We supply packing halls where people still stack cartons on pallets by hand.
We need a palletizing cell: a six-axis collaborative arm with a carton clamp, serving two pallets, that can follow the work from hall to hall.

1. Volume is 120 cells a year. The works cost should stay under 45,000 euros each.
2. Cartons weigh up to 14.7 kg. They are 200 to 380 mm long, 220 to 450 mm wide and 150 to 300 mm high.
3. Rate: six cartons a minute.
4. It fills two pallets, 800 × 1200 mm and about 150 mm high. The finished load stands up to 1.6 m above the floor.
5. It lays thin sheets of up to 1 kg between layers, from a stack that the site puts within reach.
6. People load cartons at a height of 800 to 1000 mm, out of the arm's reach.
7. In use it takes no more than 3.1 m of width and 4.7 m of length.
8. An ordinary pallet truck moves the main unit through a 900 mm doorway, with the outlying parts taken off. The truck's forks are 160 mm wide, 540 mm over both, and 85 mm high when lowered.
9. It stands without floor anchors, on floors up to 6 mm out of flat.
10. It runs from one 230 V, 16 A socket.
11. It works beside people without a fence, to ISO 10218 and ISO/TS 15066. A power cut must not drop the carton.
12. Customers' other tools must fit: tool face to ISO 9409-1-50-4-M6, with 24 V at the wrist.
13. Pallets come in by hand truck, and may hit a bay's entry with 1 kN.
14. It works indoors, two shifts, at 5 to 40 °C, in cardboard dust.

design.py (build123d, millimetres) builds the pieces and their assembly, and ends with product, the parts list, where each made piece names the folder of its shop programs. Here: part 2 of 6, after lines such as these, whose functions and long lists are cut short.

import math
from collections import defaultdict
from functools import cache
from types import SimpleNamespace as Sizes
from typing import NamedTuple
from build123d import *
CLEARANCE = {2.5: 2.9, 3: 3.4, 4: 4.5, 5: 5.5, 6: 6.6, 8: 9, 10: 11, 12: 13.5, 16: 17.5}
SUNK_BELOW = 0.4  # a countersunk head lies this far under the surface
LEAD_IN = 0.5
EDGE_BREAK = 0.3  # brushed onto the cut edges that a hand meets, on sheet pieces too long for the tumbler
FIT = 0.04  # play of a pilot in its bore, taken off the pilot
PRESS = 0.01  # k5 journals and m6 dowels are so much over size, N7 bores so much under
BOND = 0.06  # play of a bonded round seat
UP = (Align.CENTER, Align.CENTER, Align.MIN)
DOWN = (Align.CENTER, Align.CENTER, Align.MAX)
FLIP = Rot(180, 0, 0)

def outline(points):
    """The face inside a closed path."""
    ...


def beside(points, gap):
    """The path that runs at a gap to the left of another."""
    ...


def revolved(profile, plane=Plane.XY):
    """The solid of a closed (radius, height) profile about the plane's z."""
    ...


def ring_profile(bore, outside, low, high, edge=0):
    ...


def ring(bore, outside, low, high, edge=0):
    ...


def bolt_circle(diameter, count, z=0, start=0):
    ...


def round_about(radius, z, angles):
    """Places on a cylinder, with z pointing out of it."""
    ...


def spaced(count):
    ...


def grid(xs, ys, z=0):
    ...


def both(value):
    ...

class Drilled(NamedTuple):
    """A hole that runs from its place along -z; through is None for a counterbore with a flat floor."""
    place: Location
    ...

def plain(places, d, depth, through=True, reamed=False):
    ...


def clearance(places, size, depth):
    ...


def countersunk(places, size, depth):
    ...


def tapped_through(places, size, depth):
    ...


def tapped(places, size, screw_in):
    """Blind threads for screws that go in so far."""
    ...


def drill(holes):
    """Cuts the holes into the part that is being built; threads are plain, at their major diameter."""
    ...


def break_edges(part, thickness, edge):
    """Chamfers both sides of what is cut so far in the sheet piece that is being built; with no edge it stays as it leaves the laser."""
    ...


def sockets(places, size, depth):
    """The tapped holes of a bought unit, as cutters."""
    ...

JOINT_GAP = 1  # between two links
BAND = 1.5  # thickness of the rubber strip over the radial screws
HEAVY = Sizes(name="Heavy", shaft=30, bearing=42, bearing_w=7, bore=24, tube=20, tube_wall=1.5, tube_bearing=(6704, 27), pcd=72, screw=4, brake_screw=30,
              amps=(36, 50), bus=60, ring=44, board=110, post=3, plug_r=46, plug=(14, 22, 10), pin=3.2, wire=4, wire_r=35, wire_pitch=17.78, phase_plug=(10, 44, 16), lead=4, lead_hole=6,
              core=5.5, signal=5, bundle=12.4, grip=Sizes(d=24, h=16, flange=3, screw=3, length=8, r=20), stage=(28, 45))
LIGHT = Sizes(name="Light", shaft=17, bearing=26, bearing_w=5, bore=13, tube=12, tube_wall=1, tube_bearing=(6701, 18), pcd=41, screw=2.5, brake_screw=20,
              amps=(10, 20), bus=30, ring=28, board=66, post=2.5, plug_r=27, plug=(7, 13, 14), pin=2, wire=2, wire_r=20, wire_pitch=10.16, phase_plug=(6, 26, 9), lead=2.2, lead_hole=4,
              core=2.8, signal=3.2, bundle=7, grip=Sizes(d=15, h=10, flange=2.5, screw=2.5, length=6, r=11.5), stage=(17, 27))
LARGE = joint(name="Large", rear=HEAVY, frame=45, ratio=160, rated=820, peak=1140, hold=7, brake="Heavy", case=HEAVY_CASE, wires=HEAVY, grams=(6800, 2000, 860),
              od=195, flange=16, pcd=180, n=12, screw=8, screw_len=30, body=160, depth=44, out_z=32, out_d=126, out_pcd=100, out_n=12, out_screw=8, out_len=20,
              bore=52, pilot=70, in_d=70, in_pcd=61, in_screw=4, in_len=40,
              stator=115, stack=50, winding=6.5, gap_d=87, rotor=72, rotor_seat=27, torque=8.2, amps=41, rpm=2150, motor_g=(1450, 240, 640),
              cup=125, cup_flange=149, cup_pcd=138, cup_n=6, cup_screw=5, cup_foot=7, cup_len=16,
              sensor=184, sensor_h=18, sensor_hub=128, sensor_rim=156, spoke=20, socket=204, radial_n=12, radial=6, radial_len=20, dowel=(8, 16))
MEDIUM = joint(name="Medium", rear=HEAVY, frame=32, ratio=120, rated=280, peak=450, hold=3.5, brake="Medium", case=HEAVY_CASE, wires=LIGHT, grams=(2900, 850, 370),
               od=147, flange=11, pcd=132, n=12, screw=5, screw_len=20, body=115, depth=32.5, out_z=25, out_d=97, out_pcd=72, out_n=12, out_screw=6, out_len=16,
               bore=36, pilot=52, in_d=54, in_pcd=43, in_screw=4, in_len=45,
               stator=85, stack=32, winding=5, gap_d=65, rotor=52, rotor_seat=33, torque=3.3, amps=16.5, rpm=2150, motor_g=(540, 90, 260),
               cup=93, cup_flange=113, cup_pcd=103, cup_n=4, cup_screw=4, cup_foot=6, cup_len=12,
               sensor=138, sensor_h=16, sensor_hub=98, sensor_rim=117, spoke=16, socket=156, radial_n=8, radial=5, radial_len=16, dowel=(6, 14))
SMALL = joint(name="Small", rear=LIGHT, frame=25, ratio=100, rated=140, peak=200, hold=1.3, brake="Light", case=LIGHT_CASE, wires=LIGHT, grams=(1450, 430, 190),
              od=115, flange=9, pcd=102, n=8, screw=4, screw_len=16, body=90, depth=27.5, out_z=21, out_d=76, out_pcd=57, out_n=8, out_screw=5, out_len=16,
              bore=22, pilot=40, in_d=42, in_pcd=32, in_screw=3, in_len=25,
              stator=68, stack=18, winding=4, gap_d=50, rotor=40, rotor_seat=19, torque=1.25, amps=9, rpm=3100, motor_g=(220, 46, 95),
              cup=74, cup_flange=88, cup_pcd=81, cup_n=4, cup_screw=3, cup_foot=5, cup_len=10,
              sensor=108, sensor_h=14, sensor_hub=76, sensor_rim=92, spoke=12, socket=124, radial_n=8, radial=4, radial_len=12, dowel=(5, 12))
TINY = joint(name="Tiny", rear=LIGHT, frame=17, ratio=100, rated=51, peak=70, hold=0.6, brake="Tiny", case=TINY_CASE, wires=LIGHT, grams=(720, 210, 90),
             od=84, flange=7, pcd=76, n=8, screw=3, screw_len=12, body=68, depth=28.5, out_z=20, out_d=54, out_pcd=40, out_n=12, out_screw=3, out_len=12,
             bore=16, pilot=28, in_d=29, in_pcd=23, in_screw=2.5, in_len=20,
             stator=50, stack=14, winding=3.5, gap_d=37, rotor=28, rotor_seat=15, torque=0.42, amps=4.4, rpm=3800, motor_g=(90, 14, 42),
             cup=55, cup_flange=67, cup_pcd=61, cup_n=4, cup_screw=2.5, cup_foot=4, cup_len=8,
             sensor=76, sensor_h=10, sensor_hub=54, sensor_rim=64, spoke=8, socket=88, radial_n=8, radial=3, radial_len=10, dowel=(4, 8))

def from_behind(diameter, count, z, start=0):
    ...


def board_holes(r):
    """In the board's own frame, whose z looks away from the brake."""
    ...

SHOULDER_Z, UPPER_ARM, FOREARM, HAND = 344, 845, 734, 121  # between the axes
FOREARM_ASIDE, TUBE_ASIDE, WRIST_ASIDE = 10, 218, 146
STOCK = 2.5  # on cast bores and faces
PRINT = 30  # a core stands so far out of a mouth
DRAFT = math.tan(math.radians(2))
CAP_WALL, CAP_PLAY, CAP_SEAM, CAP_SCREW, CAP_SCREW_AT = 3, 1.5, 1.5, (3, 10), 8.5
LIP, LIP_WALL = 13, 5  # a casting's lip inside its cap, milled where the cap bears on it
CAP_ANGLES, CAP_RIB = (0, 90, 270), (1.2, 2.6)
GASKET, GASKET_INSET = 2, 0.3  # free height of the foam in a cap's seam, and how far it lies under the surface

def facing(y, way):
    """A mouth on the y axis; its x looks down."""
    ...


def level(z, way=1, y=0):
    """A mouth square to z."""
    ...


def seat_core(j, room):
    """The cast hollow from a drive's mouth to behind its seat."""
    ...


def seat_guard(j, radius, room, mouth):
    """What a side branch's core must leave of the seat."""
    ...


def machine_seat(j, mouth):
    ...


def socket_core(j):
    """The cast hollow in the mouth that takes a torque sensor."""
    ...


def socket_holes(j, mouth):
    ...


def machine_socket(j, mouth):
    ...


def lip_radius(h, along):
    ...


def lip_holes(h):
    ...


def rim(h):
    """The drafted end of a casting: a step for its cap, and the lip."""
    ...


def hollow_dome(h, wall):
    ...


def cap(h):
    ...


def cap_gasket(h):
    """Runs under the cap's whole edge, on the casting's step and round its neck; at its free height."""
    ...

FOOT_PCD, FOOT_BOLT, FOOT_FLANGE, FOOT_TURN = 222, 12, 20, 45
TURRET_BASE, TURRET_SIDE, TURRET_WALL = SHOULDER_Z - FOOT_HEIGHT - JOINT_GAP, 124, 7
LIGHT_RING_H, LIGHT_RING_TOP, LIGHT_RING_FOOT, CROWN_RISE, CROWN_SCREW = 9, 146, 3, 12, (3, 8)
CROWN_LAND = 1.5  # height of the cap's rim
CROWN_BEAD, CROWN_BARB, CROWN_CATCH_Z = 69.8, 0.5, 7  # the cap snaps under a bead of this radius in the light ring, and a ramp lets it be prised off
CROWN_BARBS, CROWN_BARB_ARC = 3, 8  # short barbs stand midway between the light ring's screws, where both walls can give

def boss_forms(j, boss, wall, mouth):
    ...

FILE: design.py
@cache
def make_crown_cap():
    dome = [(LIGHT_RING_TOP / 2 - CROWN_LAND / 3, LIGHT_RING_H + CROWN_LAND), (0.3 * LIGHT_RING_TOP, LIGHT_RING_H + CROWN_RISE, 110), (0, LIGHT_RING_H + CROWN_RISE)]
    neck, barb, low = CROWN_BEAD - 0.25, CROWN_BEAD + CROWN_BARB, LIGHT_RING_FOOT + 1
    skirt = [(neck - 1.8, LIGHT_RING_H - 1.4), (neck - 1.8, low), (neck, low), (neck, LIGHT_RING_H)]
    catch = [(neck - 1, low), (neck, low), (barb, CROWN_CATCH_Z - 1.2), (barb, CROWN_CATCH_Z - 0.6), (neck - 1, CROWN_CATCH_Z + 1.15)]
    with BuildPart() as part:
        add(revolved([(LIGHT_RING_TOP / 2, LIGHT_RING_H), *dome, (0, dome[2][1] - CAP_WALL), (dome[1][0] - 0.5, dome[1][1] - CAP_WALL, 107), *skirt]))
        for k in range(CROWN_BARBS):
            with BuildSketch(Plane.XZ.rotated((0, 0, (k + 0.5) * 360 / CROWN_BARBS - CROWN_BARB_ARC / 2))):
                add(outline(catch))
            revolve(axis=Axis.Z, revolution_arc=CROWN_BARB_ARC)
    return part.part


# Shoulder, elbow and wrist: a barrel round the drive, and a neck that ends in a spigot. Each is drawn with its neck up.
TUBE_D, TUBE_WALL, TUBE_SEAT, TUBE_BOND, COLLAR_WALL = 125, 6, 115, 0.2, 5  # the tube is faced and bored at both ends
FOREARM_TIP, FOREARM_SOCKET = 82, 68


def barrel(trim=None, **sizes):
    h = Sizes(cap_angles=CAP_ANGLES, trim=trim, **sizes)
    h.mouth, h.room, h.top = facing(-h.face, 1), h.dome[0][0] - h.wall, h.neck[-1][1]
    h.end = level(h.top + h.spigot_len, 1, -h.aside)
    return h


SHOULDER = barrel(joint=LARGE, face=TURRET_SIDE + JOINT_GAP, wall=7, aside=TUBE_ASIDE,
                  dome=[(104, -108), (103.5, -132, 200), (93, -208, 36), (44, -224, 130), (0, -224)],
                  neck=[(66, 0), (92, 30, 30), (96, 60, 60), (84, 143)], spigot=TUBE_SEAT - TUBE_BOND, spigot_len=30, bore=94,
                  n=12, screw=(5, 14), cover=[(84, 0), (66, 34)], inside=TUBE_D)
ELBOW = barrel(joint=MEDIUM, face=128, wall=6, aside=TUBE_ASIDE,
               dome=[(79, -98), (78.6, -118, 90), (60, -180, 30), (28, -192, 70), (0, -192)],
               trim=[(-222, 22), (-264, 38, 40), (-340, 114)],  # leaves the cap's edge 1 thick
               neck=[(50, 0), (73, 20, 20), (76, 50, 60), (73.5, 116)], spigot=TUBE_SEAT - TUBE_BOND, spigot_len=30, bore=94,
               n=12, screw=(5, 14), cover=[(73.5, 0), (66, 34)], inside=TUBE_D)
WRIST = barrel(joint=SMALL, face=68, wall=4.5, aside=WRIST_ASIDE,
               dome=[(63.5, -86), (63.1, -106, 80), (54, -148, 22), (24, -158, 60), (0, -158)],
               neck=[(40, 0), (58, 14, 16), (62, 36, 40), (61, 88)], spigot=FOREARM_SOCKET - FIT, spigot_len=22, bore=50,
               n=8, screw=(4, 14), cover=[(61, 0), (60, 14, 22), (47, 36, 30), (44, 46)], inside=FOREARM_TIP)


def neck_skin(h, more=0):
    side = beside(h.neck, -more)
    return revolved([(0, side[0][1]), *side, (0, side[-1][1] + side[-1][0] * DRAFT * bool(more))], level(0, 1, -h.aside))


def rear_core(h):
    """The hollow from the lip into the cap."""
    return [p[:2] for p in hollow_dome(h, CAP_WALL + CAP_PLAY + LIP_WALL)]


def barrel_forms(h):
    j, inner, axis = h.joint, beside(h.neck, h.wall), level(0, 1, -h.aside)
    under = h.top - h.wall - 2
    with BuildPart(mode=Mode.PRIVATE) as skin:
        add(revolved([(0, 0), (h.dome[0][0], 0), *rim(h)], h.mouth))
        add(neck_skin(h))
        add(revolved(ring_profile(0, h.spigot, h.top, h.top + h.spigot_len), axis))
    with BuildPart(mode=Mode.PRIVATE) as core:
        add(revolved([(0, inner[0][1]), *inner[:-1], (inner[-1][0], under - 4, 4), (h.bore / 2, under, 0), (h.bore / 2, h.top + h.spigot_len + PRINT), (0, h.top + h.spigot_len + PRINT)], axis))
        add(seat_guard(j, h.dome[0][0] - 1, h.room, h.mouth), mode=Mode.SUBTRACT)
        add(revolved([*seat_core(j, h.room), (h.room, h.dome[0][1] + 8), *rear_core(h)], h.mouth))
    return skin.part.solid(), core.part.solid()


def spigot_places(h, diameter):
    """About the end of the tube that sits on the spigot, with z along that tube."""
    return round_about(diameter / 2, h.spigot_len / 2, spaced(h.n))


def neck_frame(h):
    return level(h.top, 1, -h.aside).location


def barrel_holes(h):
    return tapped_through([neck_frame(h) * p for p in spigot_places(h, h.spigot)], h.screw[0], (h.spigot - h.bore) / 2) + lip_holes(h)


def barrel_housing(h):
    skin, core = barrel_forms(h)
    r = h.spigot / 2
    with BuildPart() as part:
        add(skin)
        add(core, mode=Mode.SUBTRACT)
        machine_seat(h.joint, h.mouth)
        add(revolved([(r - 2, 1), (r + 1, 1), (r + 1, -2)], h.end), mode=Mode.SUBTRACT)  # lead-in of the spigot
        drill(barrel_holes(h))
    return part.part


def cover_half(h):
    """Half of the ring that hides a tube's screws."""
    bore, top = h.inside / 2 + 0.4, h.cover[-1][1]
    inner = [(max(p[0] - COLLAR_WALL, bore + 1), p[1]) for p in h.cover[:-1]]
    with BuildPart() as part:
        add(revolved([*h.cover, (bore, top), (bore, top - 6), *inner[::-1]]))
        split(bisect_by=Plane.YZ.offset(0.1))
    return part.part


@cache
def make_shoulder_housing():
    return barrel_housing(SHOULDER)


@cache
def make_elbow_housing():
    return barrel_housing(ELBOW)


@cache
def make_wrist_housing():
    return barrel_housing(WRIST)


@cache
def make_shoulder_cap():
    return cap(SHOULDER)


@cache
def make_elbow_cap():
    return cap(ELBOW)


@cache
def make_wrist_cap():
    return cap(WRIST)


@cache
def make_shoulder_collar():
    return cover_half(SHOULDER)


@cache
def make_elbow_collar():
    return cover_half(ELBOW)


@cache
def make_wrist_collar():
    return cover_half(WRIST)


TUBE_LENGTH = UPPER_ARM - SHOULDER.top - ELBOW.top


def tube_holes():
    ends = Pos(), Pos(0, 0, TUBE_LENGTH) * FLIP
    return countersunk([end * p for end in ends for p in spigot_places(SHOULDER, TUBE_D)], SHOULDER.screw[0], (TUBE_D - TUBE_SEAT) / 2)


def tube_seat():
    """From an end of the tube inward."""
    seat, deep = TUBE_SEAT / 2, SHOULDER.spigot_len + 1
    return [(seat + LEAD_IN, 0), (seat, -LEAD_IN), (seat, -deep), (TUBE_D / 2 - TUBE_WALL, -deep)]


@cache
def make_upper_arm_tube():
    with BuildPart() as part:
        with BuildSketch():
            Circle(TUBE_D / 2)
            Circle(TUBE_D / 2 - TUBE_WALL, mode=Mode.SUBTRACT)
        extrude(amount=TUBE_LENGTH)
        for end in (level(0, -1), level(TUBE_LENGTH)):
            add(revolved([(0, 0), *tube_seat(), (0, tube_seat()[-1][1])], end), mode=Mode.SUBTRACT)
        drill(tube_holes())
    return part.part


# Forearm root and hand housing: a barrel round the drive, with a boss at its side for the joint before it
def tee(**sizes):
    h = Sizes(neck=None, cap_angles=(0, 120, 240), **sizes)
    h.mouth, h.side = level(h.front), facing(-h.reach, -1)
    h.opening = lip_radius(h, LIP) - LIP_WALL
    return h


ROOT = tee(joint=SMALL, before=MEDIUM, front=125, reach=ELBOW.face - JOINT_GAP - FOREARM_ASIDE, wall=5,
           skin=[(63, 0), (63, -158, 150)], dome=[(53, -205), (46, -231, 18), (0, -231)],
           room=[(58, -158, 145), (50.5, -193)], boss=[(78, 0), (78, -34, 60), (54, -117)])
HEAD = tee(joint=TINY, before=SMALL, front=65, reach=WRIST.face - JOINT_GAP, wall=4.5,
           skin=[(47, 0), (51, -45, 200), (51, -100, 160)], dome=[(47.5, -130), (35.5, -175, 7), (0, -175)],  # the board passes the opening under this cap
           room=[(46.5, -100, 155), (44.5, -118)], boss=[(62, 0), (62, -18, 8), (42, -67)])


def tee_forms(h):
    boss, boss_core = boss_forms(h.before, h.boss, h.wall, h.side)
    z, room = h.dome[0][1], h.room[0][0]
    in_lip = [(lip_radius(h, -2) - LIP_WALL, z + 2), (h.opening, z - LIP), (h.opening, z - LIP - PRINT), (0, z - LIP - PRINT)]
    with BuildPart(mode=Mode.PRIVATE) as skin:
        add(revolved([(0, 0), *h.skin, *rim(h)], h.mouth))
        add(boss)
    with BuildPart(mode=Mode.PRIVATE) as core:
        add(boss_core)
        add(seat_guard(h.joint, h.skin[0][0] - 1, room, h.mouth), mode=Mode.SUBTRACT)
        add(revolved([*seat_core(h.joint, room), *h.room, *in_lip], h.mouth))
    return skin.part.solid(), core.part.solid()


def tee_housing(h):
    skin, core = tee_forms(h)
    with BuildPart() as part:
        add(skin)
        add(core, mode=Mode.SUBTRACT)
        machine_seat(h.joint, h.mouth)
        machine_socket(h.before, h.side)
        drill(lip_holes(h))
    return part.part


@cache
def make_forearm_root():
    return tee_housing(ROOT)


@cache
def make_hand_housing():
    return tee_housing(HEAD)


@cache
def make_root_cap():
    return cap(ROOT)


@cache
def make_hand_cap():
    return cap(HEAD)


@cache
def make_cap_gasket(name):
    return cap_gasket(dict(Shoulder=SHOULDER, Elbow=ELBOW, Root=ROOT, Wrist=WRIST, Hand=HEAD)[name])


# Forearm: it tapers, and swings aside so that the hand lies on its own roll axis
FOREARM_START = ROOT.front + JOINT_GAP
FOREARM_LENGTH = FOREARM - FOREARM_START - WRIST.top
FOREARM_WALL, FOREARM_SWING, FOREARM_TAPER, FOREARM_SECTIONS = 4, (25, 468), (-70, 470), 15
FOREARM_MOUTHS = level(0, -1), level(FOREARM_LENGTH, 1, -WRIST_ASIDE)


def eased(z, span):
    t = min(max((z - span[0]) / (span[1] - span[0]), 0), 1)
    return t * t * (3 - 2 * t)


def forearm_section(z):
    """Centre and radius at a length."""
    first = eased(SMALL.sensor_h, FOREARM_TAPER)
    return -WRIST_ASIDE * eased(z, FOREARM_SWING), (SMALL.socket + (FOREARM_TIP - SMALL.socket) * (eased(z, FOREARM_TAPER) - first) / (1 - first)) / 2


def forearm_loft(start, end, wall):
    sections = []
    for k in range(FOREARM_SECTIONS):
        z = start + (end - start) * k / (FOREARM_SECTIONS - 1)
        y, r = forearm_section(z)
        sections.append(Wire.make_circle(r - wall, level(z, 1, y)))
    return Solid.make_loft(sections)


def forearm_forms():
    root, tip = FOREARM_MOUTHS
    straight, bore = FOREARM_LENGTH - FOREARM_TAPER[1], FOREARM_SOCKET / 2 - STOCK
    with BuildPart(mode=Mode.PRIVATE) as skin:
        add(forearm_loft(SMALL.sensor_h, FOREARM_TAPER[1], 0))
        add(revolved(ring_profile(0, SMALL.socket, -SMALL.sensor_h, 0), root))
        add(revolved(ring_profile(0, FOREARM_TIP, -straight, 0), tip))
    with BuildPart(mode=Mode.PRIVATE) as core:
        add(forearm_loft(SMALL.sensor_h + 9, FOREARM_LENGTH - WRIST.spigot_len - 9, FOREARM_WALL))
        add(revolved([*socket_core(SMALL), (SMALL.sensor / 2, -SMALL.sensor_h - 9), (0, -SMALL.sensor_h - 12)], root))
        add(revolved([(0, PRINT), (bore, PRINT), (bore, -WRIST.spigot_len - 5), (bore + 3, -WRIST.spigot_len - 9), (0, -WRIST.spigot_len - 12)], tip))
    return skin.part.solid(), core.part.solid()


def forearm_tip_holes():
    return countersunk([FOREARM_MOUTHS[1].location * FLIP * p for p in spigot_places(WRIST, FOREARM_TIP)], WRIST.screw[0], (FOREARM_TIP - FOREARM_SOCKET) / 2)


@cache
def make_forearm():
    skin, core = forearm_forms()
    bore, deep = FOREARM_SOCKET / 2, WRIST.spigot_len + 1
    with BuildPart() as part:
        add(skin)
        add(core, mode=Mode.SUBTRACT)
        machine_socket(SMALL, FOREARM_MOUTHS[0])
        add(revolved([(0, 0), (bore + LEAD_IN, 0), (bore, -LEAD_IN), (bore, -deep), (0, -deep)], FOREARM_MOUTHS[1]), mode=Mode.SUBTRACT)
        drill(forearm_tip_holes())
    return part.part


# Tool flange, ISO 9409-1-50-4-M6, with its face on z = 0
FLANGE_BOSS, FLANGE_BOSS_H, FLANGE_RECESS, FLANGE_RECESS_H, FLANGE_PCD, FLANGE_SCREW, FLANGE_DOWEL = 63, 10, 31.5, 6, 50, 6, (6, 12)
FLANGE_ROOM, FLANGE_WEB, FLANGE_WAY, FLANGE_SCREW_IN = 72, 16, 14, 9
FLANGE_LENGTH = HAND - HEAD.front - JOINT_GAP
FLANGE_MOUTH = level(-FLANGE_LENGTH, -1)
CONVERTER, CONVERTER_AT = (33, 20, 10), Pos(0, -18, -FLANGE_WEB)  # the tool supply, on the web inside
TOOL_SOCKET, TOOL_SOCKET_X, TOOL_SOCKET_Z, TOOL_FLAT = (8, 1), 9, -30, (41, 16)  # two M8 x 1 sockets, IEC 61076-2-104, which seal on a flat: its distance and width
CONTACT_NOSE, CONTACT_COLLAR, COUPLING_PILOT = (9, 6), 0.9, 4  # the plug in the middle of the flange, which mates as the clamp goes on


def tool_flange_profile():
    j, c, low = TINY, LEAD_IN, -FLANGE_LENGTH
    step, r = low + j.sensor_h, j.socket / 2
    return [(j.sensor / 2 + c, low), (r - BAND, low), (r - BAND, step), (r, step), (r, -FLANGE_BOSS_H - 1), (r - 1, -FLANGE_BOSS_H), ((FLANGE_BOSS - FIT) / 2, -FLANGE_BOSS_H),
            ((FLANGE_BOSS - FIT) / 2, -c), ((FLANGE_BOSS - FIT) / 2 - c, 0), (FLANGE_RECESS / 2 + c, 0), (FLANGE_RECESS / 2, -c), (FLANGE_RECESS / 2, -FLANGE_RECESS_H),
            (FLANGE_WAY / 2, -FLANGE_RECESS_H), (FLANGE_WAY / 2, -FLANGE_WEB), (FLANGE_ROOM / 2, -FLANGE_WEB), (FLANGE_ROOM / 2, step), (j.sensor / 2, step), (j.sensor / 2, low + c)]


def flange_screw_places(z):
    return bolt_circle(FLANGE_PCD, 4, z, 45)


def tool_socket_places():
    return [along_y(x, TOOL_FLAT[0], TOOL_SOCKET_Z) for x in both(TOOL_SOCKET_X)[::-1]]


def tool_flange_holes():
    face = tapped(flange_screw_places(0), FLANGE_SCREW, FLANGE_SCREW_IN) + plain(bolt_circle(FLANGE_PCD, 1), FLANGE_DOWEL[0], 7, False, True)
    (size, pitch), wall = TOOL_SOCKET, (TINY.socket - FLANGE_ROOM) / 2
    return face, socket_holes(TINY, FLANGE_MOUTH) + [Drilled(p, size - pitch, wall, True, size, wall, pitch=pitch) for p in tool_socket_places()]


@cache
def make_tool_flange():
    with BuildPart() as part:
        add(revolved(tool_flange_profile()))
        with Locations((0, TOOL_FLAT[0], TOOL_SOCKET_Z)):
            Box(TINY.socket, TINY.socket, TOOL_FLAT[1], align=(Align.CENTER, Align.MIN, Align.CENTER), mode=Mode.SUBTRACT)
        for holes in tool_flange_holes():
            drill(holes)
    return part.part


@cache
def make_tool_supply():
    with BuildPart() as part:
        Box(*CONVERTER, align=DOWN)
    return part.part


@cache
def make_tool_socket():
    with BuildPart() as part:
        add(revolved([(0, -11), (4, -11), (4, 0), (5, 0), (5, 3), (3, 3), (3, -3), (0, -3)]))
    return part.part


@cache
def make_flange_socket():
    body, (nose, deep), top = (FLANGE_WAY - BOND) / 2, CONTACT_NOSE, CONTACT_COLLAR - FLANGE_RECESS_H
    with BuildPart() as part:
        add(revolved([(0, -FLANGE_WEB), (body, -FLANGE_WEB), (body, -FLANGE_RECESS_H), (body + 3, -FLANGE_RECESS_H), (body + 3, top), (nose / 2 + 1, top), (nose / 2, top - 1),
                      (nose / 2, top - deep), (0, top - deep)]))
    return part.part


@cache
def make_clamp_plug():
    """It stands on the coupling's floor, and reaches through the adapter."""
    stem, body, nose, top = (COUPLING_BORE - BOND) / 2, ADAPTER_BORE / 2 - 1, CONTACT_NOSE[0] / 2 - 0.15, ADAPTER_H + COUPLING_PILOT + CONTACT_COLLAR
    tip = top + CONTACT_NOSE[1]
    with BuildPart() as part:
        add(revolved([(0, -COUPLING_FLOOR), (stem, -COUPLING_FLOOR), (stem, 0), (body, 0), (body, top - 1), (body - 1, top), (nose, top), (nose, tip - 1), (nose - 1, tip), (0, tip)]))
    return part.part


# ---------------------------------------------------------------- carton clamp
# Its frame: z = 0 under the body and up toward the tool flange; the moving finger is at +y.
GRIP_DROP = 94  # from the tool flange to the body's underside
GRIP_W, GRIP_Y, GRIP_R, GRIP_WALL, GRIP_FLOOR, GRIP_DRAFT, GRIP_INNER_DRAFT = 176, (-172, 255), 18, 6, 3.5, 1, 1.2
GRIP_ARCH = [(GRIP_Y[0] - 10, 45), (-10, 74, 500), (GRIP_Y[1] + 10, 32)]  # the body's rim, seen from the side
GRIP_COVER_H, GRIP_COVER_R, GRIP_COVER_WALL, GRIP_LUG_Y, GRIP_LUG_Z = 14, 11, 2, (-120, 130), 45
GRIP_PAD, GRIP_SLOT, GRIP_SLOT_Y = 6, 20, (-92, 232)  # machined floor inside and the carriage's slot
STROKE, CARRIAGE_Y, CARRIAGE_L, SCREW_Z, BALL_SCREW, BALL_LEAD = 260, 200, 56, 25, 10, 4
RAIL_X, RAIL_Y, RAIL_SECTION, RAIL_HOLES = 45, (-95, 235), (12, 8), range(-80, 221, 25)  # size 12 miniature rail
RAIL_SCREWS = RAIL_HOLES[::2]
SLIDER, SLIDER_HOLES, SLIDER_THREAD, SLIDER_Y = (27, 34.7, 13), (10, 7.5), 3.5, 17.5  # two blocks on each rail bear the finger's 80 N m
CARRIAGE = [(8, -1), (8, 11), (20, 11), (20, 19), (60, 19), (60, 26), (20, 26), (20, 39)]  # half of its section
BALL_NUT, BALL_NUT_L, NUT_FLANGE, NUT_HOLES = 20, 34, (38, 5, 24), 14.5
BLOCK, BLOCK_BEARING, BLOCK_FOOT, MOTOR_HOLES, GRIP_MOTOR = (54, 10, 38), (7, 22, 7), 21, 14.5, (38, 60)  # 627 bearings
BLOCK_Y = (CARRIAGE_Y - STROKE - CARRIAGE_L / 2, CARRIAGE_Y + CARRIAGE_L / 2 + NUT_FLANGE[1])  # their faces stop the carriage
BRIDGE_Z, BRIDGE_T, BRIDGE, BRIDGE_TAB, PILLAR_X, PILLAR, PILLAR_HOLES = 43, 6, (158, 76), (60, -87), 73, (18, 40), 12
BRIDGE_WINDOW = 40  # lightens it under the coupling
COUPLING_D, COUPLING_RIM, COUPLING_ROOM, COUPLING_PCD, COUPLING_WAY, COUPLING_WAY_Z = 74, 3, 46, 56, 16, 67  # the way passes the harness plug
COUPLING_NECK, COUPLING_FLOOR, COUPLING_BORE = 66, 5, 16  # under the cover
# An adapter stays on the tool flange, and the coupling's sleeve is screwed to it from the side: the clamp comes off at any stroke. The screws fit one way round only
ADAPTER_D, ADAPTER_H, ADAPTER_BORE, ADAPTER_SINK, ADAPTER_SCREW, ADAPTER_ANGLES = 66, 11, 22, (11, 6), (4, 12), (18, 90, 162, 202, 270, 338)
ADAPTER_Z = GRIP_DROP - ADAPTER_H
RELEASE_KEY, RELEASE_PLUG = 3, (5, 6)  # a key through the far end wall turns the ball screw against its brake, and opens a clamp that has no power; a screw shuts the hole
RELEASE_SEAT = (12, 1)  # spot face under that screw's head
GRIP_BOARD_Y, GRIP_STANDOFF = -71, 5
PUMP, PUMP_AT, PUMP_HOLES, PUMP_BARBS, PUMP_BARB_X = (26, 50, 34), (67, -125), 18, (-18, -9, 0, 9), -2  # its barbs look up, where a hand reaches them
FINGER_W, FINGER_H, FINGER_T, FINGER_BEND, FINGER_FOOT, FINGER_R = 188, 220, 8, 12, 72, 10  # 400 N on the pads open a finger by less than a degree

FINGER_Y, FINGER_Z, FINGER_SCREW_X, FINGER_SCREW_Y, FINGER_BOSS = (-191, 266), -10, 43, (38, 62), (18, 8.5)  # the guide blocks pass over the faced bosses on their way onto the rails
FINGER_TOE, FINGER_HEEL = 28, 34  # the foot is a toe under each pair of screws, from a heel of full width
WINDOW_W, WINDOW_TOP, FINGER_HOLE_X, FINGER_HOLE_TOP, FINGER_HOLE_PITCH, FINGER_ROWS = 84, 62, 70, 36, 28.5, 7
PAD, PAD_R, PAD_PLATE, PAD_RUBBER, PAD_ROWS = (188, 52), 8, 2.5, 3, ((1, 2), (5, 6))
PAD_Z = [FINGER_HOLE_TOP + FINGER_HOLE_PITCH * sum(rows) / 2 for rows in PAD_ROWS]
PAD_HOLES = (-22, 0, 22)  # in the backing plates, behind the fingers' windows
TONGUE_Y, SHOE_Y, SHOE_Z, SPACER_BACK = (-16, 16), (172, 237), -7, 8
SLOT_COVER, SLOT_COVER_GAP, SLOT_POST_X, SLOT_POST_Y = (60, 1.2), 8, 32, (-94, 244.5)  # the slot lies 20 behind a gap of 8, ISO 13857
SLOT_POST, SLOT_EAR, PACKER = 5.4, 6, (24, 42)
CUP_ROOT, CUP_TIPS, CUP_ARM, CUP_ARM_T, CUP_D, CUP_H, HOLDER_H = (50, 25), ((200, 131), (200, 18)), (15, 9), 4, 35, 14, 12
AIR_WAY, HOLDER_PORT, HOLDER_PORT_Z = 2, 14, 8.7
CUP_ARM_SCREWS, CUP_PORTS, CUP_BAR = ((14, 16), (14, 34)), ((38, 34), (38, 16)), (132, 34)
TUBE_CLIP, TUBE_CLIP_AT, TUBE_CLIP_Z = (7, 16, 1.5), 0.52, 8  # one on each lower arm, at this share of its length
GRIP_MIDDLE = sum(GRIP_Y) / 2
END_FACE = Pos(0, GRIP_Y[0], 0) * Rot(90 - GRIP_DRAFT, 0, 0)  # x across, y up, z out of the body


def under_arch(lift, beyond=0):
    (y0, z0), (y, z, r), (y1, z1) = GRIP_ARCH
    first, last = (y0 - beyond, z0 + lift - beyond * (z - z0) / (y - y0)), (y1 + beyond, z1 + lift - beyond * (z - z1) / (y1 - y))
    with BuildPart(mode=Mode.PRIVATE) as part:
        with BuildSketch(Plane.YZ):
            add(outline([(first[0], -40), first, (y, z + lift, r + lift), last, (last[0], -40)]))
        extrude(amount=GRIP_W, both=True)
    return part.part


def drafted(width, length, radius, at, height, angle):
    with BuildPart(mode=Mode.PRIVATE) as part:
        with BuildSketch(Plane(at)):
            RectangleRounded(width, length, radius)
        extrude(amount=height, taper=angle)
    return part.part


def grip_block(inset, z, angle):
    return drafted(GRIP_W - 2 * inset, GRIP_Y[1] - GRIP_Y[0] - 2 * inset, GRIP_R - inset, (0, GRIP_MIDDLE, z), 100, angle)


def grip_pads():
    """The machined lands on the floor: (width, length, x, y)."""
    rails = [(RAIL_SECTION[0] + 4, RAIL_Y[1] - RAIL_Y[0] + 4, x, sum(RAIL_Y) / 2) for x in both(RAIL_X)]
    blocks = [(BLOCK[0] + 2, BLOCK[1] + 2, 0, y + way * BLOCK[1] / 2) for y, way in zip(BLOCK_Y, (-1, 1))]
    return rails + blocks


def grip_casting(stock):
    with BuildPart(mode=Mode.PRIVATE) as part:
        add(grip_block(0, 0, GRIP_DRAFT))
        add(under_arch(0), mode=Mode.INTERSECT)
        add(grip_block(GRIP_WALL, GRIP_FLOOR, -GRIP_INNER_DRAFT), mode=Mode.SUBTRACT)
        for x in both(PILLAR_X + 1):
            add(drafted(PILLAR[0] + 2 * GRIP_WALL, PILLAR[1], 6, (x + math.copysign(GRIP_WALL, x), 0, 1), BRIDGE_Z - 1 + stock, 1.5) & grip_block(2, 0, GRIP_DRAFT))
        for place in fixed_finger_places(1):
            add(Solid.make_cone(FINGER_BOSS[0] / 2, FINGER_BOSS[0] / 2 - 1, FINGER_BOSS[1] - 1 + stock).moved(Pos(place.position)))
        for width, length, x, y in grip_pads():
            add(drafted(width, length, 3, (x, y, GRIP_FLOOR - 1), GRIP_PAD - GRIP_FLOOR + 1 + stock, 2))
    return part.part


def release_place(depth=RELEASE_SEAT[1]):
    """In line with the ball screw, so deep under the end wall's skin."""
    return Pos(0, GRIP_Y[1] - SCREW_Z * math.tan(math.radians(GRIP_DRAFT)) - depth, SCREW_Z) * Rot(-90, 0, 0)


def fixed_finger_places(z):
    return [p * FLIP for p in grid(both(FINGER_SCREW_X), [FINGER_Y[0] + y for y in FINGER_SCREW_Y], z)]


def block_frames():
    """On the face that looks at the carriage, with y pointing away from it."""
    return Pos(0, BLOCK_Y[0], 0) * Rot(0, 0, 180), Pos(0, BLOCK_Y[1], 0)


def block_foot_places(z):
    return [p * FLIP for p in grid(both(BLOCK_FOOT), [BLOCK[1] / 2], z)]


def pump_places(z):
    return [p * FLIP for p in grid([PUMP_AT[0]], [PUMP_AT[1] + y for y in both(PUMP_HOLES)], z)]


def end_places(spots, z=0):
    return [END_FACE * Pos(side * x, y, z) for side in (-1, 1) for x, y in spots]


def cover_screw_places():
    x = GRIP_W / 2 - GRIP_LUG_Z * math.tan(math.radians(GRIP_DRAFT))
    return [Pos(side * x, y, GRIP_LUG_Z) * Rot(0, side * 90, 0) for side in (-1, 1) for y in GRIP_LUG_Y]


def grip_slot():
    return Pos(0, sum(GRIP_SLOT_Y) / 2) * outline([(x * GRIP_SLOT / 2, y * (GRIP_SLOT_Y[1] - GRIP_SLOT_Y[0]) / 2, 4.5) for x, y in ((-1, -1), (1, -1), (1, 1), (-1, 1))])


def slot_post_places(z):
    return grid(both(SLOT_POST_X), SLOT_POST_Y, z)


def grip_body_holes():
    """Those drilled on the mill from above and from the far end, and those drilled in the jig."""
    above = tapped_through(grid(both(RAIL_X), RAIL_SCREWS, GRIP_PAD), 3, GRIP_PAD) + tapped(grid(both(PILLAR_X), both(PILLAR_HOLES), BRIDGE_Z), 6, 10)
    end = plain([release_place(0)], *RELEASE_SEAT, through=None) + tapped_through([release_place()], RELEASE_PLUG[0], GRIP_WALL - RELEASE_SEAT[1])
    jig = (tapped_through(fixed_finger_places(0), 6, FINGER_BOSS[1]) + countersunk([f * p for f in block_frames() for p in block_foot_places(0)], 4, GRIP_PAD) + countersunk(pump_places(0), 3, GRIP_FLOOR)
           + tapped_through(end_places(CUP_ARM_SCREWS), 4, GRIP_WALL) + tapped_through(end_places(CUP_PORTS), 5, GRIP_WALL) + countersunk(cover_screw_places(), COVER_SCREW[0], GRIP_WALL - 1)
           + clearance([p * FLIP for p in slot_post_places(0)], 3, GRIP_FLOOR))
    return above, end, jig


@cache
def make_gripper_body():
    with BuildPart() as part:
        add(grip_casting(0))
        extrude(grip_slot(), GRIP_PAD + 1, mode=Mode.SUBTRACT)
        for holes in grip_body_holes():
            drill(holes)
    return part.part


def cover_dome(inset):
    with BuildPart(mode=Mode.PRIVATE) as part:
        add(grip_block(inset, 0, GRIP_DRAFT))
        add(under_arch(GRIP_COVER_H - inset), mode=Mode.INTERSECT)
        fillet([e for e in part.edges() if e.bounding_box().min.Z > 20], GRIP_COVER_R - inset)
    return part.part


COVER_LUG, COVER_SCREW, COVER_INSERT = (4, 14), (3, 10), (4, 4)
COVER_LUG_X = GRIP_W / 2 - GRIP_WALL + 0.4  # outer face of the lugs


def cover_moulding():
    with BuildPart(mode=Mode.PRIVATE) as lugs:
        for place in grid(both(COVER_LUG_X - COVER_LUG[0] / 2), GRIP_LUG_Y, GRIP_LUG_Z - 6):
            add(drafted(*COVER_LUG, 1, place.position, 40, -0.6))
        add(cover_dome(1), mode=Mode.INTERSECT)
    with BuildPart(mode=Mode.PRIVATE) as part:
        add(cover_dome(0))
        add(cover_dome(GRIP_COVER_WALL), mode=Mode.SUBTRACT)
        add(under_arch(CAP_SEAM), mode=Mode.SUBTRACT)
        add(lugs.part)
        Cone(COUPLING_D / 2 + 3, COUPLING_D / 2, GRIP_DROP, align=UP, mode=Mode.SUBTRACT)
    return part.part


def insert_places():
    return [p * Pos(0, 0, COVER_LUG_X - abs(p.position.X)) for p in cover_screw_places()]


def cover_holes():
    return plain(insert_places(), COVER_INSERT[0], COVER_LUG[0])


@cache
def make_insert():
    return ring(COVER_SCREW[0], COVER_INSERT[0], -COVER_INSERT[1], 0)


@cache
def make_gripper_cover():
    with BuildPart() as part:
        add(cover_moulding())
        drill(cover_holes())
    return part.part


@cache
def make_cover_gasket():
    """On the body's rim, at its free height."""
    with BuildPart() as part:
        add(grip_block(GASKET_INSET, 0, GRIP_DRAFT))
        add(grip_block(CAP_WALL - GASKET_INSET, 0, GRIP_DRAFT), mode=Mode.SUBTRACT)
        add(under_arch(GASKET), mode=Mode.INTERSECT)
        add(under_arch(0), mode=Mode.SUBTRACT)
    return part.part


def adapter_places(diameter):
    return round_about(diameter / 2, ADAPTER_Z + ADAPTER_SINK[1], ADAPTER_ANGLES)


def adapter_profile():
    r, c, bore, pilot, top = (ADAPTER_D - FIT) / 2, LEAD_IN, ADAPTER_BORE / 2, (FLANGE_RECESS - FIT) / 2, GRIP_DROP + COUPLING_PILOT
    return [(bore + c, ADAPTER_Z), (r - 1, ADAPTER_Z), (r, ADAPTER_Z + 1), (r, GRIP_DROP - c), (r - c, GRIP_DROP), (pilot, GRIP_DROP), (pilot, top - c), (pilot - c, top), (bore, top), (bore, ADAPTER_Z + c)]


def adapter_screw_places():
    """Of the four screws into the tool flange, under their heads."""
    return [p * FLIP for p in flange_screw_places(ADAPTER_Z + ADAPTER_SINK[1])]


def adapter_holes():
    (size, length), wall = ADAPTER_SCREW, (COUPLING_D - ADAPTER_D) / 2
    below = (plain([p * FLIP for p in flange_screw_places(ADAPTER_Z)], *ADAPTER_SINK, through=None) + clearance(adapter_screw_places(), FLANGE_SCREW, ADAPTER_H - ADAPTER_SINK[1])
             + plain(from_behind(FLANGE_PCD, 1, ADAPTER_Z, 180), FLANGE_DOWEL[0] + 0.05, ADAPTER_H, reamed=True))
    return below, tapped(adapter_places(ADAPTER_D), size, length + SUNK_BELOW - wall)


@cache
def make_tool_adapter():
    with BuildPart() as part:
        add(revolved(adapter_profile()))
        for holes in adapter_holes():
            drill(holes)
    return part.part


def coupling_profile():
    r, c, low, seat = COUPLING_D / 2, LEAD_IN, BRIDGE_Z + BRIDGE_T, ADAPTER_D / 2
    floor, neck, top = ADAPTER_Z - COUPLING_FLOOR, COUPLING_NECK / 2, GRIP_DROP + COUPLING_RIM
    return [(COUPLING_BORE / 2, floor), (COUPLING_ROOM / 2, floor), (COUPLING_ROOM / 2, low), (neck - c, low), (neck, low + c), (neck, floor), (r, floor),
            (r, top - 1), (r - 1, top), (seat + 1, top), (seat, top - 1), (seat, ADAPTER_Z), (COUPLING_BORE / 2, ADAPTER_Z)]


def coupling_places(z):
    return from_behind(COUPLING_PCD, 4, z, 45)


def coupling_holes():
    return (tapped(coupling_places(BRIDGE_Z + BRIDGE_T), 5, 8 + SUNK_BELOW),
            countersunk(adapter_places(COUPLING_D), ADAPTER_SCREW[0], (COUPLING_D - ADAPTER_D) / 2)
            + plain(round_about(COUPLING_NECK / 2, COUPLING_WAY_Z, [270]), COUPLING_WAY, (COUPLING_NECK - COUPLING_ROOM) / 2 + 3))


@cache
def make_coupling():
    with BuildPart() as part:
        add(revolved(coupling_profile()))
        for holes in coupling_holes():
            drill(holes)
    return part.part


GRIP_BOARD = Pos(0, GRIP_BOARD_Y, BRIDGE_Z + BRIDGE_T + GRIP_STANDOFF) * Rot(0, 0, 180)


def grip_post_places(z):
    return [GRIP_BOARD * Pos(p.X, p.Y, z) for p in board_holes(LIGHT)]


def bridge_holes():
    return countersunk(coupling_places(BRIDGE_Z), 5, BRIDGE_T) + tapped_through(grip_post_places(-GRIP_STANDOFF), LIGHT.post, BRIDGE_T)


@cache
def make_gripper_bridge():
    with BuildPart() as part:
        with BuildSketch(Plane.XY.offset(BRIDGE_Z)) as sketch:
            half = [(-BRIDGE[0] / 2, PILLAR[1] / 2), (-BRIDGE_TAB[0] / 2, BRIDGE[1] / 2), (BRIDGE_TAB[0] / 2, BRIDGE[1] / 2), (BRIDGE[0] / 2, PILLAR[1] / 2)]
            add(outline([*half, *((x, -y) for x, y in half[::-1])]))
            Rectangle(BRIDGE_TAB[0], -BRIDGE_TAB[1], align=(Align.CENTER, Align.MAX))
            fillet(sketch.vertices(), 5)
            Circle(BRIDGE_WINDOW / 2, mode=Mode.SUBTRACT)
        extrude(amount=BRIDGE_T)
        drill(bridge_holes() + bridge_foot_holes())
    return part.part


def bridge_foot_holes():
    return clearance(grid(both(PILLAR_X), both(PILLAR_HOLES), BRIDGE_Z + BRIDGE_T), 6, BRIDGE_T)


def along_y(x, y, z, way=1):
    """A place whose z points along y."""
    return Pos(x, y, z) * Rot(-90 * way, 0, 0)


def carriage_section():
    """Across y; its inside corners keep the cutter's radius."""
    half = [(*p, 6.5) if k in (1, 3, 6) else p for k, p in enumerate(CARRIAGE)]
    return outline([*half, *((-p[0], *p[1:]) for p in half[::-1])])


def nut_places(y):
    return [along_y(x, y, SCREW_Z) for x in both(NUT_HOLES)]


def slider_holes(z):
    return grid(both(SLIDER_HOLES[0]), both(SLIDER_HOLES[1]), z)


def slider_places(z):
    """The screws of all four blocks, about the carriage."""
    return [block * p for block in grid(both(RAIL_X), both(SLIDER_Y)) for p in slider_holes(z)]


def carriage_holes():
    top, under = CARRIAGE[5][1], CARRIAGE[4][1]
    jig = clearance(slider_places(top), 3, top - under) + tapped([p * FLIP for p in grid([0], TONGUE_Y, CARRIAGE[0][1])], 6, 10 + SUNK_BELOW)
    return tapped(nut_places(CARRIAGE_L / 2), 3, 7 + SUNK_BELOW), jig


@cache
def make_carriage():
    with BuildPart() as part:
        with BuildSketch(Plane.XZ):
            add(carriage_section())
            with Locations((0, SCREW_Z)):
                Circle(BALL_NUT / 2, mode=Mode.SUBTRACT)
        extrude(amount=CARRIAGE_L / 2, both=True)
        for holes in carriage_holes():
            drill(holes)
    return part.part


def motor_places(y):
    return [along_y(x, y, SCREW_Z + z, -1) for x in both(MOTOR_HOLES) for z in both(MOTOR_HOLES)]


def bearing_block_holes(motor=False):
    return countersunk(motor_places(0), 3, BLOCK[1]) * motor + tapped(block_foot_places(GRIP_PAD), 4, 8)


# The far bearing is fixed, and the lip behind it takes the clamping force. The one at the motor slides in its seat, where a wave washer keeps the screw against the other.
BLOCK_LIP, BLOCK_SUNK, WAVE_WASHER, MOTOR_PILOT = 19, 0.5, (17.5, 21.8, 0.8), 1.5
BLOCK_SEAT, MOTOR_SEAT = (BLOCK_BEARING[1] - PRESS, BLOCK_SUNK + BLOCK_BEARING[2]), (BLOCK_BEARING[1] + PRESS, BLOCK_SUNK + BLOCK_BEARING[2] + WAVE_WASHER[2])


def bearing_block(seat, holes):
    with BuildPart() as part:
        with Locations((0, 0, GRIP_PAD)):
            Box(*BLOCK, align=(Align.CENTER, Align.MIN, Align.MIN))
        with Locations(along_y(0, 0, SCREW_Z, -1)):
            CounterBoreHole(BLOCK_LIP / 2, seat[0] / 2, seat[1])
        drill(holes)
    return part.part


@cache
def make_bearing_block():
    return bearing_block(BLOCK_SEAT, bearing_block_holes())


@cache
def make_motor_block():
    return bearing_block(MOTOR_SEAT, bearing_block_holes(motor=True))


@cache
def make_wave_washer():
    """Drawn flat, at its fitted height."""
    return ring(*WAVE_WASHER[:2], 0, WAVE_WASHER[2])


@cache
def make_guide_rail():
    with BuildPart() as part:
        with Locations((0, sum(RAIL_Y) / 2, 0)):
            Box(RAIL_SECTION[0], RAIL_Y[1] - RAIL_Y[0], RAIL_SECTION[1], align=UP)
        with Locations(*[(side * RAIL_SECTION[0] / 2, sum(RAIL_Y) / 2, 6) for side in (-1, 1)]):  # ball tracks
            Box(2, RAIL_Y[1] - RAIL_Y[0], 1.6, mode=Mode.SUBTRACT)
        with Locations(*grid([0], RAIL_HOLES, RAIL_SECTION[1])):
            CounterBoreHole(1.75, 3, 4.5)
    return part.part


@cache
def make_guide_block():
    with BuildPart() as part:
        with Locations((0, 0, SLIDER[2])):
            Box(SLIDER[0], SLIDER[1], SLIDER[2] - 3, align=DOWN)
        Box(RAIL_SECTION[0] + 0.1, SLIDER[1], RAIL_SECTION[1] + 0.05, align=UP, mode=Mode.SUBTRACT)
        with Locations(*[(side * RAIL_SECTION[0] / 2, 0, 6) for side in (-1, 1)]):
            Box(1.9, SLIDER[1], 1.5)
        add(sockets(slider_holes(SLIDER[2]), 3, SLIDER_THREAD), mode=Mode.SUBTRACT)
    return part.part


MOTOR_GRIP = 20  # of the screw's journal in the motor's hollow shaft


@cache
def make_ball_screw():
    start, end, journal = BLOCK_Y[0] - BLOCK_SUNK, BLOCK_Y[1] + BLOCK_SUNK, (BLOCK_BEARING[0] + PRESS / 2) / 2
    first = BLOCK_Y[0] - BLOCK[1] - MOTOR_GRIP
    with BuildPart() as part:
        add(revolved([(0, first), (journal, first), (journal, start), (BALL_SCREW / 2, start), (BALL_SCREW / 2, end), (journal, end), (journal, end + BLOCK_BEARING[2]), (0, end + BLOCK_BEARING[2])]))
        with Locations((journal - 0.5, 0, first)):  # driving flat
            Box(2, BALL_SCREW, MOTOR_GRIP, align=(Align.MIN, Align.CENTER, Align.MIN), mode=Mode.SUBTRACT)
        with BuildSketch(Plane.XY.offset(end + BLOCK_BEARING[2])):
            RegularPolygon(RELEASE_KEY / 2, 6, major_radius=False)
        extrude(amount=-1.5 * RELEASE_KEY, mode=Mode.SUBTRACT)
    return part.part


@cache
def make_ball_nut():
    with BuildPart() as part:
        Box(NUT_FLANGE[0], NUT_FLANGE[2], NUT_FLANGE[1], align=UP)
        Cylinder((BALL_NUT - FIT) / 2, BALL_NUT_L, align=DOWN)
        Hole(BALL_SCREW / 2 + 0.05)
        drill(countersunk(grid(both(NUT_HOLES), [0], NUT_FLANGE[1]), 3, NUT_FLANGE[1]))
    return part.part


def grip_motor_threads():
    return grid(both(MOTOR_HOLES), both(MOTOR_HOLES)), 3, 8


@cache
def make_clamp_motor():
    with BuildPart() as part:
        with BuildSketch():
            RectangleRounded(GRIP_MOTOR[0], GRIP_MOTOR[0], 3)
        extrude(amount=-GRIP_MOTOR[1])
        Cylinder(6.7, GRIP_MOTOR[1] - 10, align=DOWN, mode=Mode.SUBTRACT)
        add(revolved(ring_profile(14, BLOCK_LIP - FIT, 0, MOTOR_PILOT)))
        add(sockets(*grip_motor_threads()), mode=Mode.SUBTRACT)
    return part.part


@cache
def make_clamp_motor_shaft():
    with BuildPart() as part:
        Cylinder(6.5, GRIP_MOTOR[1] - 10.2, align=DOWN)
        with BuildSketch():
            Circle((BLOCK_BEARING[0] + BOND) / 2)
            with Locations(((BLOCK_BEARING[0] + BOND) / 2 - 0.5, 0)):
                Rectangle(2, BALL_SCREW, align=(Align.MIN, Align.CENTER), mode=Mode.SUBTRACT)
        extrude(amount=-MOTOR_GRIP - 1, mode=Mode.SUBTRACT)
    return part.part


def pump_threads():
    return [p * FLIP for p in grid([0], both(PUMP_HOLES))], 3, 7


def pump_barbs():
    return grid([PUMP_BARB_X], PUMP_BARBS, PUMP[2])


def barb(root):
    """For a 4 mm tube, from its tip to its root above."""
    tip = root - PORT_BARB
    return [(0, tip), (1.3, tip), (1.75, tip + 2), (1.4, tip + 2), (1.4, root)]


@cache
def make_vacuum_pump():
    with BuildPart() as part:
        Box(*PUMP, align=UP)
        fillet(part.edges().filter_by(Axis.Y).group_by(Axis.Z)[-1], 8)
        with Locations(*[p * FLIP for p in pump_barbs()]):
            add(revolved([*barb(0), (0, 0)]))
            Cylinder(AIR_WAY / 2, 2 * PORT_BARB, mode=Mode.SUBTRACT)
        add(sockets(*pump_threads()), mode=Mode.SUBTRACT)
    return part.part


def folded(profile, thickness, plane, start, end):
    """Sheet that follows the profile, lies to its left, and runs from start to end along the plane's normal."""
    with BuildPart(mode=Mode.PRIVATE) as part:
        with BuildSketch(plane.offset(start)):
            add(outline([*profile, *beside(profile, thickness)[::-1]]))
        extrude(amount=end - start)
    return part.part


def finger_screw_places(z):
    return [p * FLIP for p in grid(both(FINGER_SCREW_X), FINGER_SCREW_Y, z)]


def pad_places(rows):
    return [along_y(x, 0, -FINGER_HOLE_TOP - row * FINGER_HOLE_PITCH, -1) for row in rows for x in both(FINGER_HOLE_X)]


def finger_holes():
    """The pads go on any two rows."""
    taken = sum(PAD_ROWS, ())
    return (countersunk(pad_places(taken), 4, FINGER_T) + clearance(pad_places(row for row in range(FINGER_ROWS) if row not in taken), 4, FINGER_T)
            + clearance(finger_screw_places(-FINGER_T), 6, FINGER_T))


@cache
def make_finger():
    """Its outer face lies on y = 0, its foot under z = 0."""
    inner, outer, r = FINGER_SCREW_X - FINGER_TOE / 2, FINGER_SCREW_X + FINGER_TOE / 2, FINGER_R - 2
    with BuildPart() as part:
        add(folded([(FINGER_HEEL, 0), (0, 0, FINGER_BEND + FINGER_T), (0, -FINGER_H)], FINGER_T, Plane.YZ, *both(FINGER_W / 2)))
        with BuildSketch(Plane.XZ):
            with Locations((0, -FINGER_H)):
                SlotOverall(2 * (FINGER_H - WINDOW_TOP), WINDOW_W, rotation=90)
        extrude(amount=-FINGER_T, mode=Mode.SUBTRACT)
        with BuildSketch():
            add(outline(symmetric([(FINGER_W / 2, FINGER_HEEL - 1), (FINGER_W / 2, FINGER_HEEL + r, r), (outer, FINGER_HEEL + r, r), (outer, FINGER_FOOT, r), (inner, FINGER_FOOT, r), (inner, FINGER_HEEL, r)])))
        extrude(amount=-FINGER_T)
        fillet(part.edges().filter_by(Axis.Y).group_by(Axis.Z)[0], FINGER_R)
        drill(finger_holes())
    return part.part


def pad_plate_holes():
    return tapped_through(grid(both(FINGER_HOLE_X), both(FINGER_HOLE_PITCH / 2), PAD_PLATE), 4, PAD_PLATE)


@cache
def make_pad_plate():
    return slab(*PAD, PAD_PLATE, PAD_R, pad_plate_holes() + plain(grid(PAD_HOLES, [0], PAD_PLATE), 4, PAD_PLATE))


@cache
def make_grip_pad():
    return slab(*PAD, PAD_RUBBER, PAD_R)


def shoe_holes():
    return (countersunk([p * FLIP for p in grid([0], [CARRIAGE_Y + y for y in TONGUE_Y], SHOE_Z)], 6, CARRIAGE[0][1] - SHOE_Z)
            + tapped_through([p * FLIP for p in grid(both(FINGER_SCREW_X), [FINGER_Y[1] - y for y in FINGER_SCREW_Y], SHOE_Z)], 6, CARRIAGE[0][1] - SHOE_Z))


@cache
def make_finger_shoe():
    """Slides under the body and carries the moving finger."""
    with BuildPart() as part:
        with BuildSketch(Plane.XY.offset(SHOE_Z)):
            with Locations((0, sum(SHOE_Y) / 2)):
                RectangleRounded(2 * FINGER_SCREW_X + PACKER[0], SHOE_Y[1] - SHOE_Y[0], FINGER_R / 2)
        extrude(amount=CARRIAGE[0][1] - SHOE_Z)
        drill(shoe_holes())
    return part.part


@cache
def make_finger_packer():
    """One at each side between shoe and finger; the slot's cover passes between them."""
    pitch = FINGER_SCREW_Y[1] - FINGER_SCREW_Y[0]
    return slab(*PACKER, SHOE_Z - FINGER_Z, FINGER_R / 2, clearance(grid([0], both(pitch / 2), SHOE_Z - FINGER_Z), 6, SHOE_Z - FINGER_Z))


def slot_cover_holes():
    return plain(slot_post_places(-SLOT_COVER_GAP), SLOT_POST, SLOT_COVER[1])


@cache
def make_slot_cover(edge=EDGE_BREAK):
    """Keeps fingers out of the carriage's slot, and grease off the goods."""
    width, thickness = SLOT_COVER
    with BuildPart() as part:
        with BuildSketch(Plane.XY.offset(-SLOT_COVER_GAP)):
            with Locations((0, sum(SLOT_POST_Y) / 2)):
                Rectangle(width, SLOT_POST_Y[1] - SLOT_POST_Y[0])
            with Locations(*grid([0], SLOT_POST_Y)):
                RectangleRounded(2 * (SLOT_POST_X + SLOT_EAR), 2 * SLOT_EAR, 4)
        extrude(amount=-thickness)
        break_edges(part, thickness, edge)
        drill(slot_cover_holes())
    return part.part


@cache
def make_cover_post():
    """Its head lies flush in the sheet."""
    return ring(3, SLOT_POST + PRESS, -SLOT_COVER[1], SLOT_COVER_GAP)


def spacer_holes():
    return clearance(fixed_finger_places(FINGER_Z), 6, -FINGER_Z)


@cache
def make_finger_spacer():
    with BuildPart() as part:
        with BuildSketch():
            with Locations((0, GRIP_Y[0])):
                SlotOverall(GRIP_W - 2 * GRIP_R, SPACER_BACK, align=(Align.CENTER, Align.MIN))
            with Locations(*grid(both(FINGER_SCREW_X), [GRIP_Y[0]])):
                RectangleRounded(PACKER[0], FINGER_Y[0] + FINGER_FOOT + 2 - GRIP_Y[0], SPACER_BACK / 2, align=(Align.CENTER, Align.MIN))
        extrude(amount=FINGER_Z)
        drill(spacer_holes())
    return part.part


def cup_arm_holes():
    return countersunk([Pos(side * x, y, CUP_ARM_T) for side in (-1, 1) for x, y in CUP_ARM_SCREWS], 4, CUP_ARM_T)


@cache
def make_cup_arms(edge=EDGE_BREAK):
    """Two splayed arms at each end of a bar."""
    root = Vector(*CUP_ROOT)
    with BuildPart() as part:
        with BuildSketch():
            with Locations((0, root.Y)):
                RectangleRounded(*CUP_BAR, 5)
            for tip in (Vector(*t) for t in CUP_TIPS):
                across = (tip - root).normalized().cross(Vector(0, 0, 1))
                add(outline([tuple(p + across * w)[:2] for p, w in ((root, CUP_ARM[0]), (tip, CUP_ARM[1]), (tip, -CUP_ARM[1]), (root, -CUP_ARM[0]))]))
                with Locations(tip):
                    Circle(CUP_ARM[1] + 1)
            for tip in (Vector(*t) for t in CUP_TIPS):
                with Locations(root + (tip - root) * 0.6):
                    SlotOverall((tip - root).length / 2, 7, rotation=math.degrees(math.atan2(tip.Y - root.Y, tip.X - root.X)), mode=Mode.SUBTRACT)
            with Locations(*CUP_TIPS, *CUP_PORTS):
                Circle(CLEARANCE[5] / 2, mode=Mode.SUBTRACT)
        extrude(amount=CUP_ARM_T)
        split(bisect_by=Plane.YZ)
        mirror(about=Plane.YZ)
        break_edges(part, CUP_ARM_T, edge)
        drill(cup_arm_holes())
    return part.part


@cache
def make_tube_clip():
    """Its base spans the arm's slot; the tube runs along x."""
    length, width, base = TUBE_CLIP
    with BuildPart() as part:
        with BuildSketch(Plane.YZ):
            Rectangle(width, base, align=(Align.CENTER, Align.MIN))
            Rectangle(3, TUBE_CLIP_Z, align=(Align.CENTER, Align.MIN))
            with Locations((0, TUBE_CLIP_Z)):
                Circle(3.2)
                Circle(2, mode=Mode.SUBTRACT)
                Rectangle(3, 4, align=(Align.CENTER, Align.MIN), mode=Mode.SUBTRACT)
        extrude(amount=length / 2, both=True)
    return part.part


def holder_threads():
    return [FLIP], 5, 6.6


@cache
def make_cup_holder():
    """The cup's neck is stretched over the bead."""
    bead = [(3.5, HOLDER_H + 4.1), (4.2, HOLDER_H + 4.6), (3.2, HOLDER_H + 5.6), (0, HOLDER_H + 5.6)]
    with BuildPart() as part:
        add(revolved([(0, 0), (7, 0), (7, HOLDER_H), (3.5, HOLDER_H), *bead]))
        with Locations(Pos(0, 0, HOLDER_PORT_Z) * Rot(0, -90, 0)):
            Cylinder(3, HOLDER_PORT, align=UP)
            Cylinder(AIR_WAY / 2, HOLDER_PORT, align=UP, mode=Mode.SUBTRACT)
        with Locations((0, 0, HOLDER_PORT_Z - AIR_WAY / 2 - 0.1)):
            Cylinder(AIR_WAY / 2 + 0.25, HOLDER_H, align=UP, mode=Mode.SUBTRACT)
        add(sockets(*holder_threads()), mode=Mode.SUBTRACT)
    return part.part


@cache
def make_suction_cup():
    r = CUP_D / 2
    with BuildPart() as part:
        add(revolved([(3.35, 0), (8, 0), (8, 2), (r - 3, 4.5), (9, 8), (r, CUP_H - 0.8), (r - 0.5, CUP_H), (7, 8.2), (r - 6, 4.7), (3.35, 4)]))
    return part.part


PORT_THREAD, PORT_BARB, PORT_H, PORT_ARM = 10, 5, 7, 15


@cache
def make_push_in_elbow():
    """Goes through the body's wall; its barb takes the tube inside."""
    end = -PORT_THREAD - PORT_BARB
    with BuildPart() as part:
        add(revolved([*barb(-PORT_THREAD), (2.5, -PORT_THREAD), (2.5, 0), (4.5, 0), (4.5, PORT_H + 4.5, 2), (0, PORT_H + 4.5)]))
        with Locations(Pos(0, 0, PORT_H) * Rot(0, 90, 0)):
            Cylinder(4, PORT_ARM, align=UP)
            Cylinder(AIR_WAY / 2 - 0.1, PORT_ARM, align=UP, mode=Mode.SUBTRACT)
        with Locations((0, 0, end)):
            Cylinder(AIR_WAY / 2, PORT_H + AIR_WAY - end, align=UP, mode=Mode.SUBTRACT)
    return part.part


# ---------------------------------------------------------------- plinth and pedestal, about the foot of J1's axis
PLINTH_W, PLINTH_Y, PLINTH_H, PLINTH_T, PLINTH_BEND = 800, (-615, 795), 160, 5, 6
PLINTH_TOP, PLINTH_SIDE_H, NOSE_W, NOSE_L = 676, 95, 734, 85
SADDLE_W, SADDLE_Y, DECK_SEAM_Y, DECK_SEAM = 770, 520, -463, 2
FORK_X, FORK_W, FORK_H = 200, 226, 98
SLEEVE_X, SLEEVE_Y, SLEEVE_D, SLEEVE_Z, SLEEVE_THREAD, LEVELLER = 368, (-507, 465), 28, (45, 152), 32, (16, 48, 12, 85)
POST, POST_WALL, POST_XY, HEAD_PLATE = 80, 5, 150, 15
PLATE, PLATE_T, PLATE_TOP, PLATE_WAY, PLATE_SINK = 400, 25, 1004, 110, (20, 13)
PLATE_R, PLATE_GAP, PLATE_SEAL = 4, 2, (3, 12)  # a foam strip round the plate closes its gap to the hood
PLATE_SPARES = [(-168, 168), (168, 168), (-168, -168), (168, -168), (172, 128), (172, -128), (-116, -150), (116, -150)]
POST_TOP = PLATE_TOP - PLATE_T - HEAD_PLATE
STRAP, STRAP_WAY, STRAP_SCREWS, STRAP_SCREW, STRAP_ASIDE = (112, 26, 3), HEAVY.tube - 2 * HEAVY.tube_wall, 48, (5, 10), 40  # under the robot plate, for the clamp from which the harness hangs
STRAP_AT = Rot(0, 0, FOOT_TURN) * Pos(0, -STRAP_ASIDE, -PLATE_T) * FLIP  # from the plate's top
FRONT = Plane((0, 0, 0), x_dir=(-1, 0, 0), z_dir=(0, 1, 0))  # sketches seen from behind, extruded toward +y
SHOULDER_SLOPE = math.degrees(math.atan2(PLINTH_H - PLINTH_SIDE_H, (PLINTH_W - PLINTH_TOP) / 2))


def symmetric(half):
    return [*half, *((-p[0], *p[1:]) for p in half[::-1])]


def deck_profile():
    r = PLINTH_BEND + PLINTH_T
    return symmetric([(PLINTH_W / 2, 0), (PLINTH_W / 2, PLINTH_SIDE_H, r), (PLINTH_TOP / 2, PLINTH_H, r)])


def shoulder_z(x):
    return PLINTH_SIDE_H + (PLINTH_W / 2 - x) * math.tan(math.radians(SHOULDER_SLOPE))


def down_shoulder(x):
    return (x - PLINTH_TOP / 2) / math.cos(math.radians(SHOULDER_SLOPE))


def controller_places(z):
    return grid(both(CONTROLLER[0] / 2 + 12), CONTROLLER_FEET, z)


def deck_holes():
    return tapped_through(controller_places(PLINTH_H)[::2], 5, PLINTH_T)
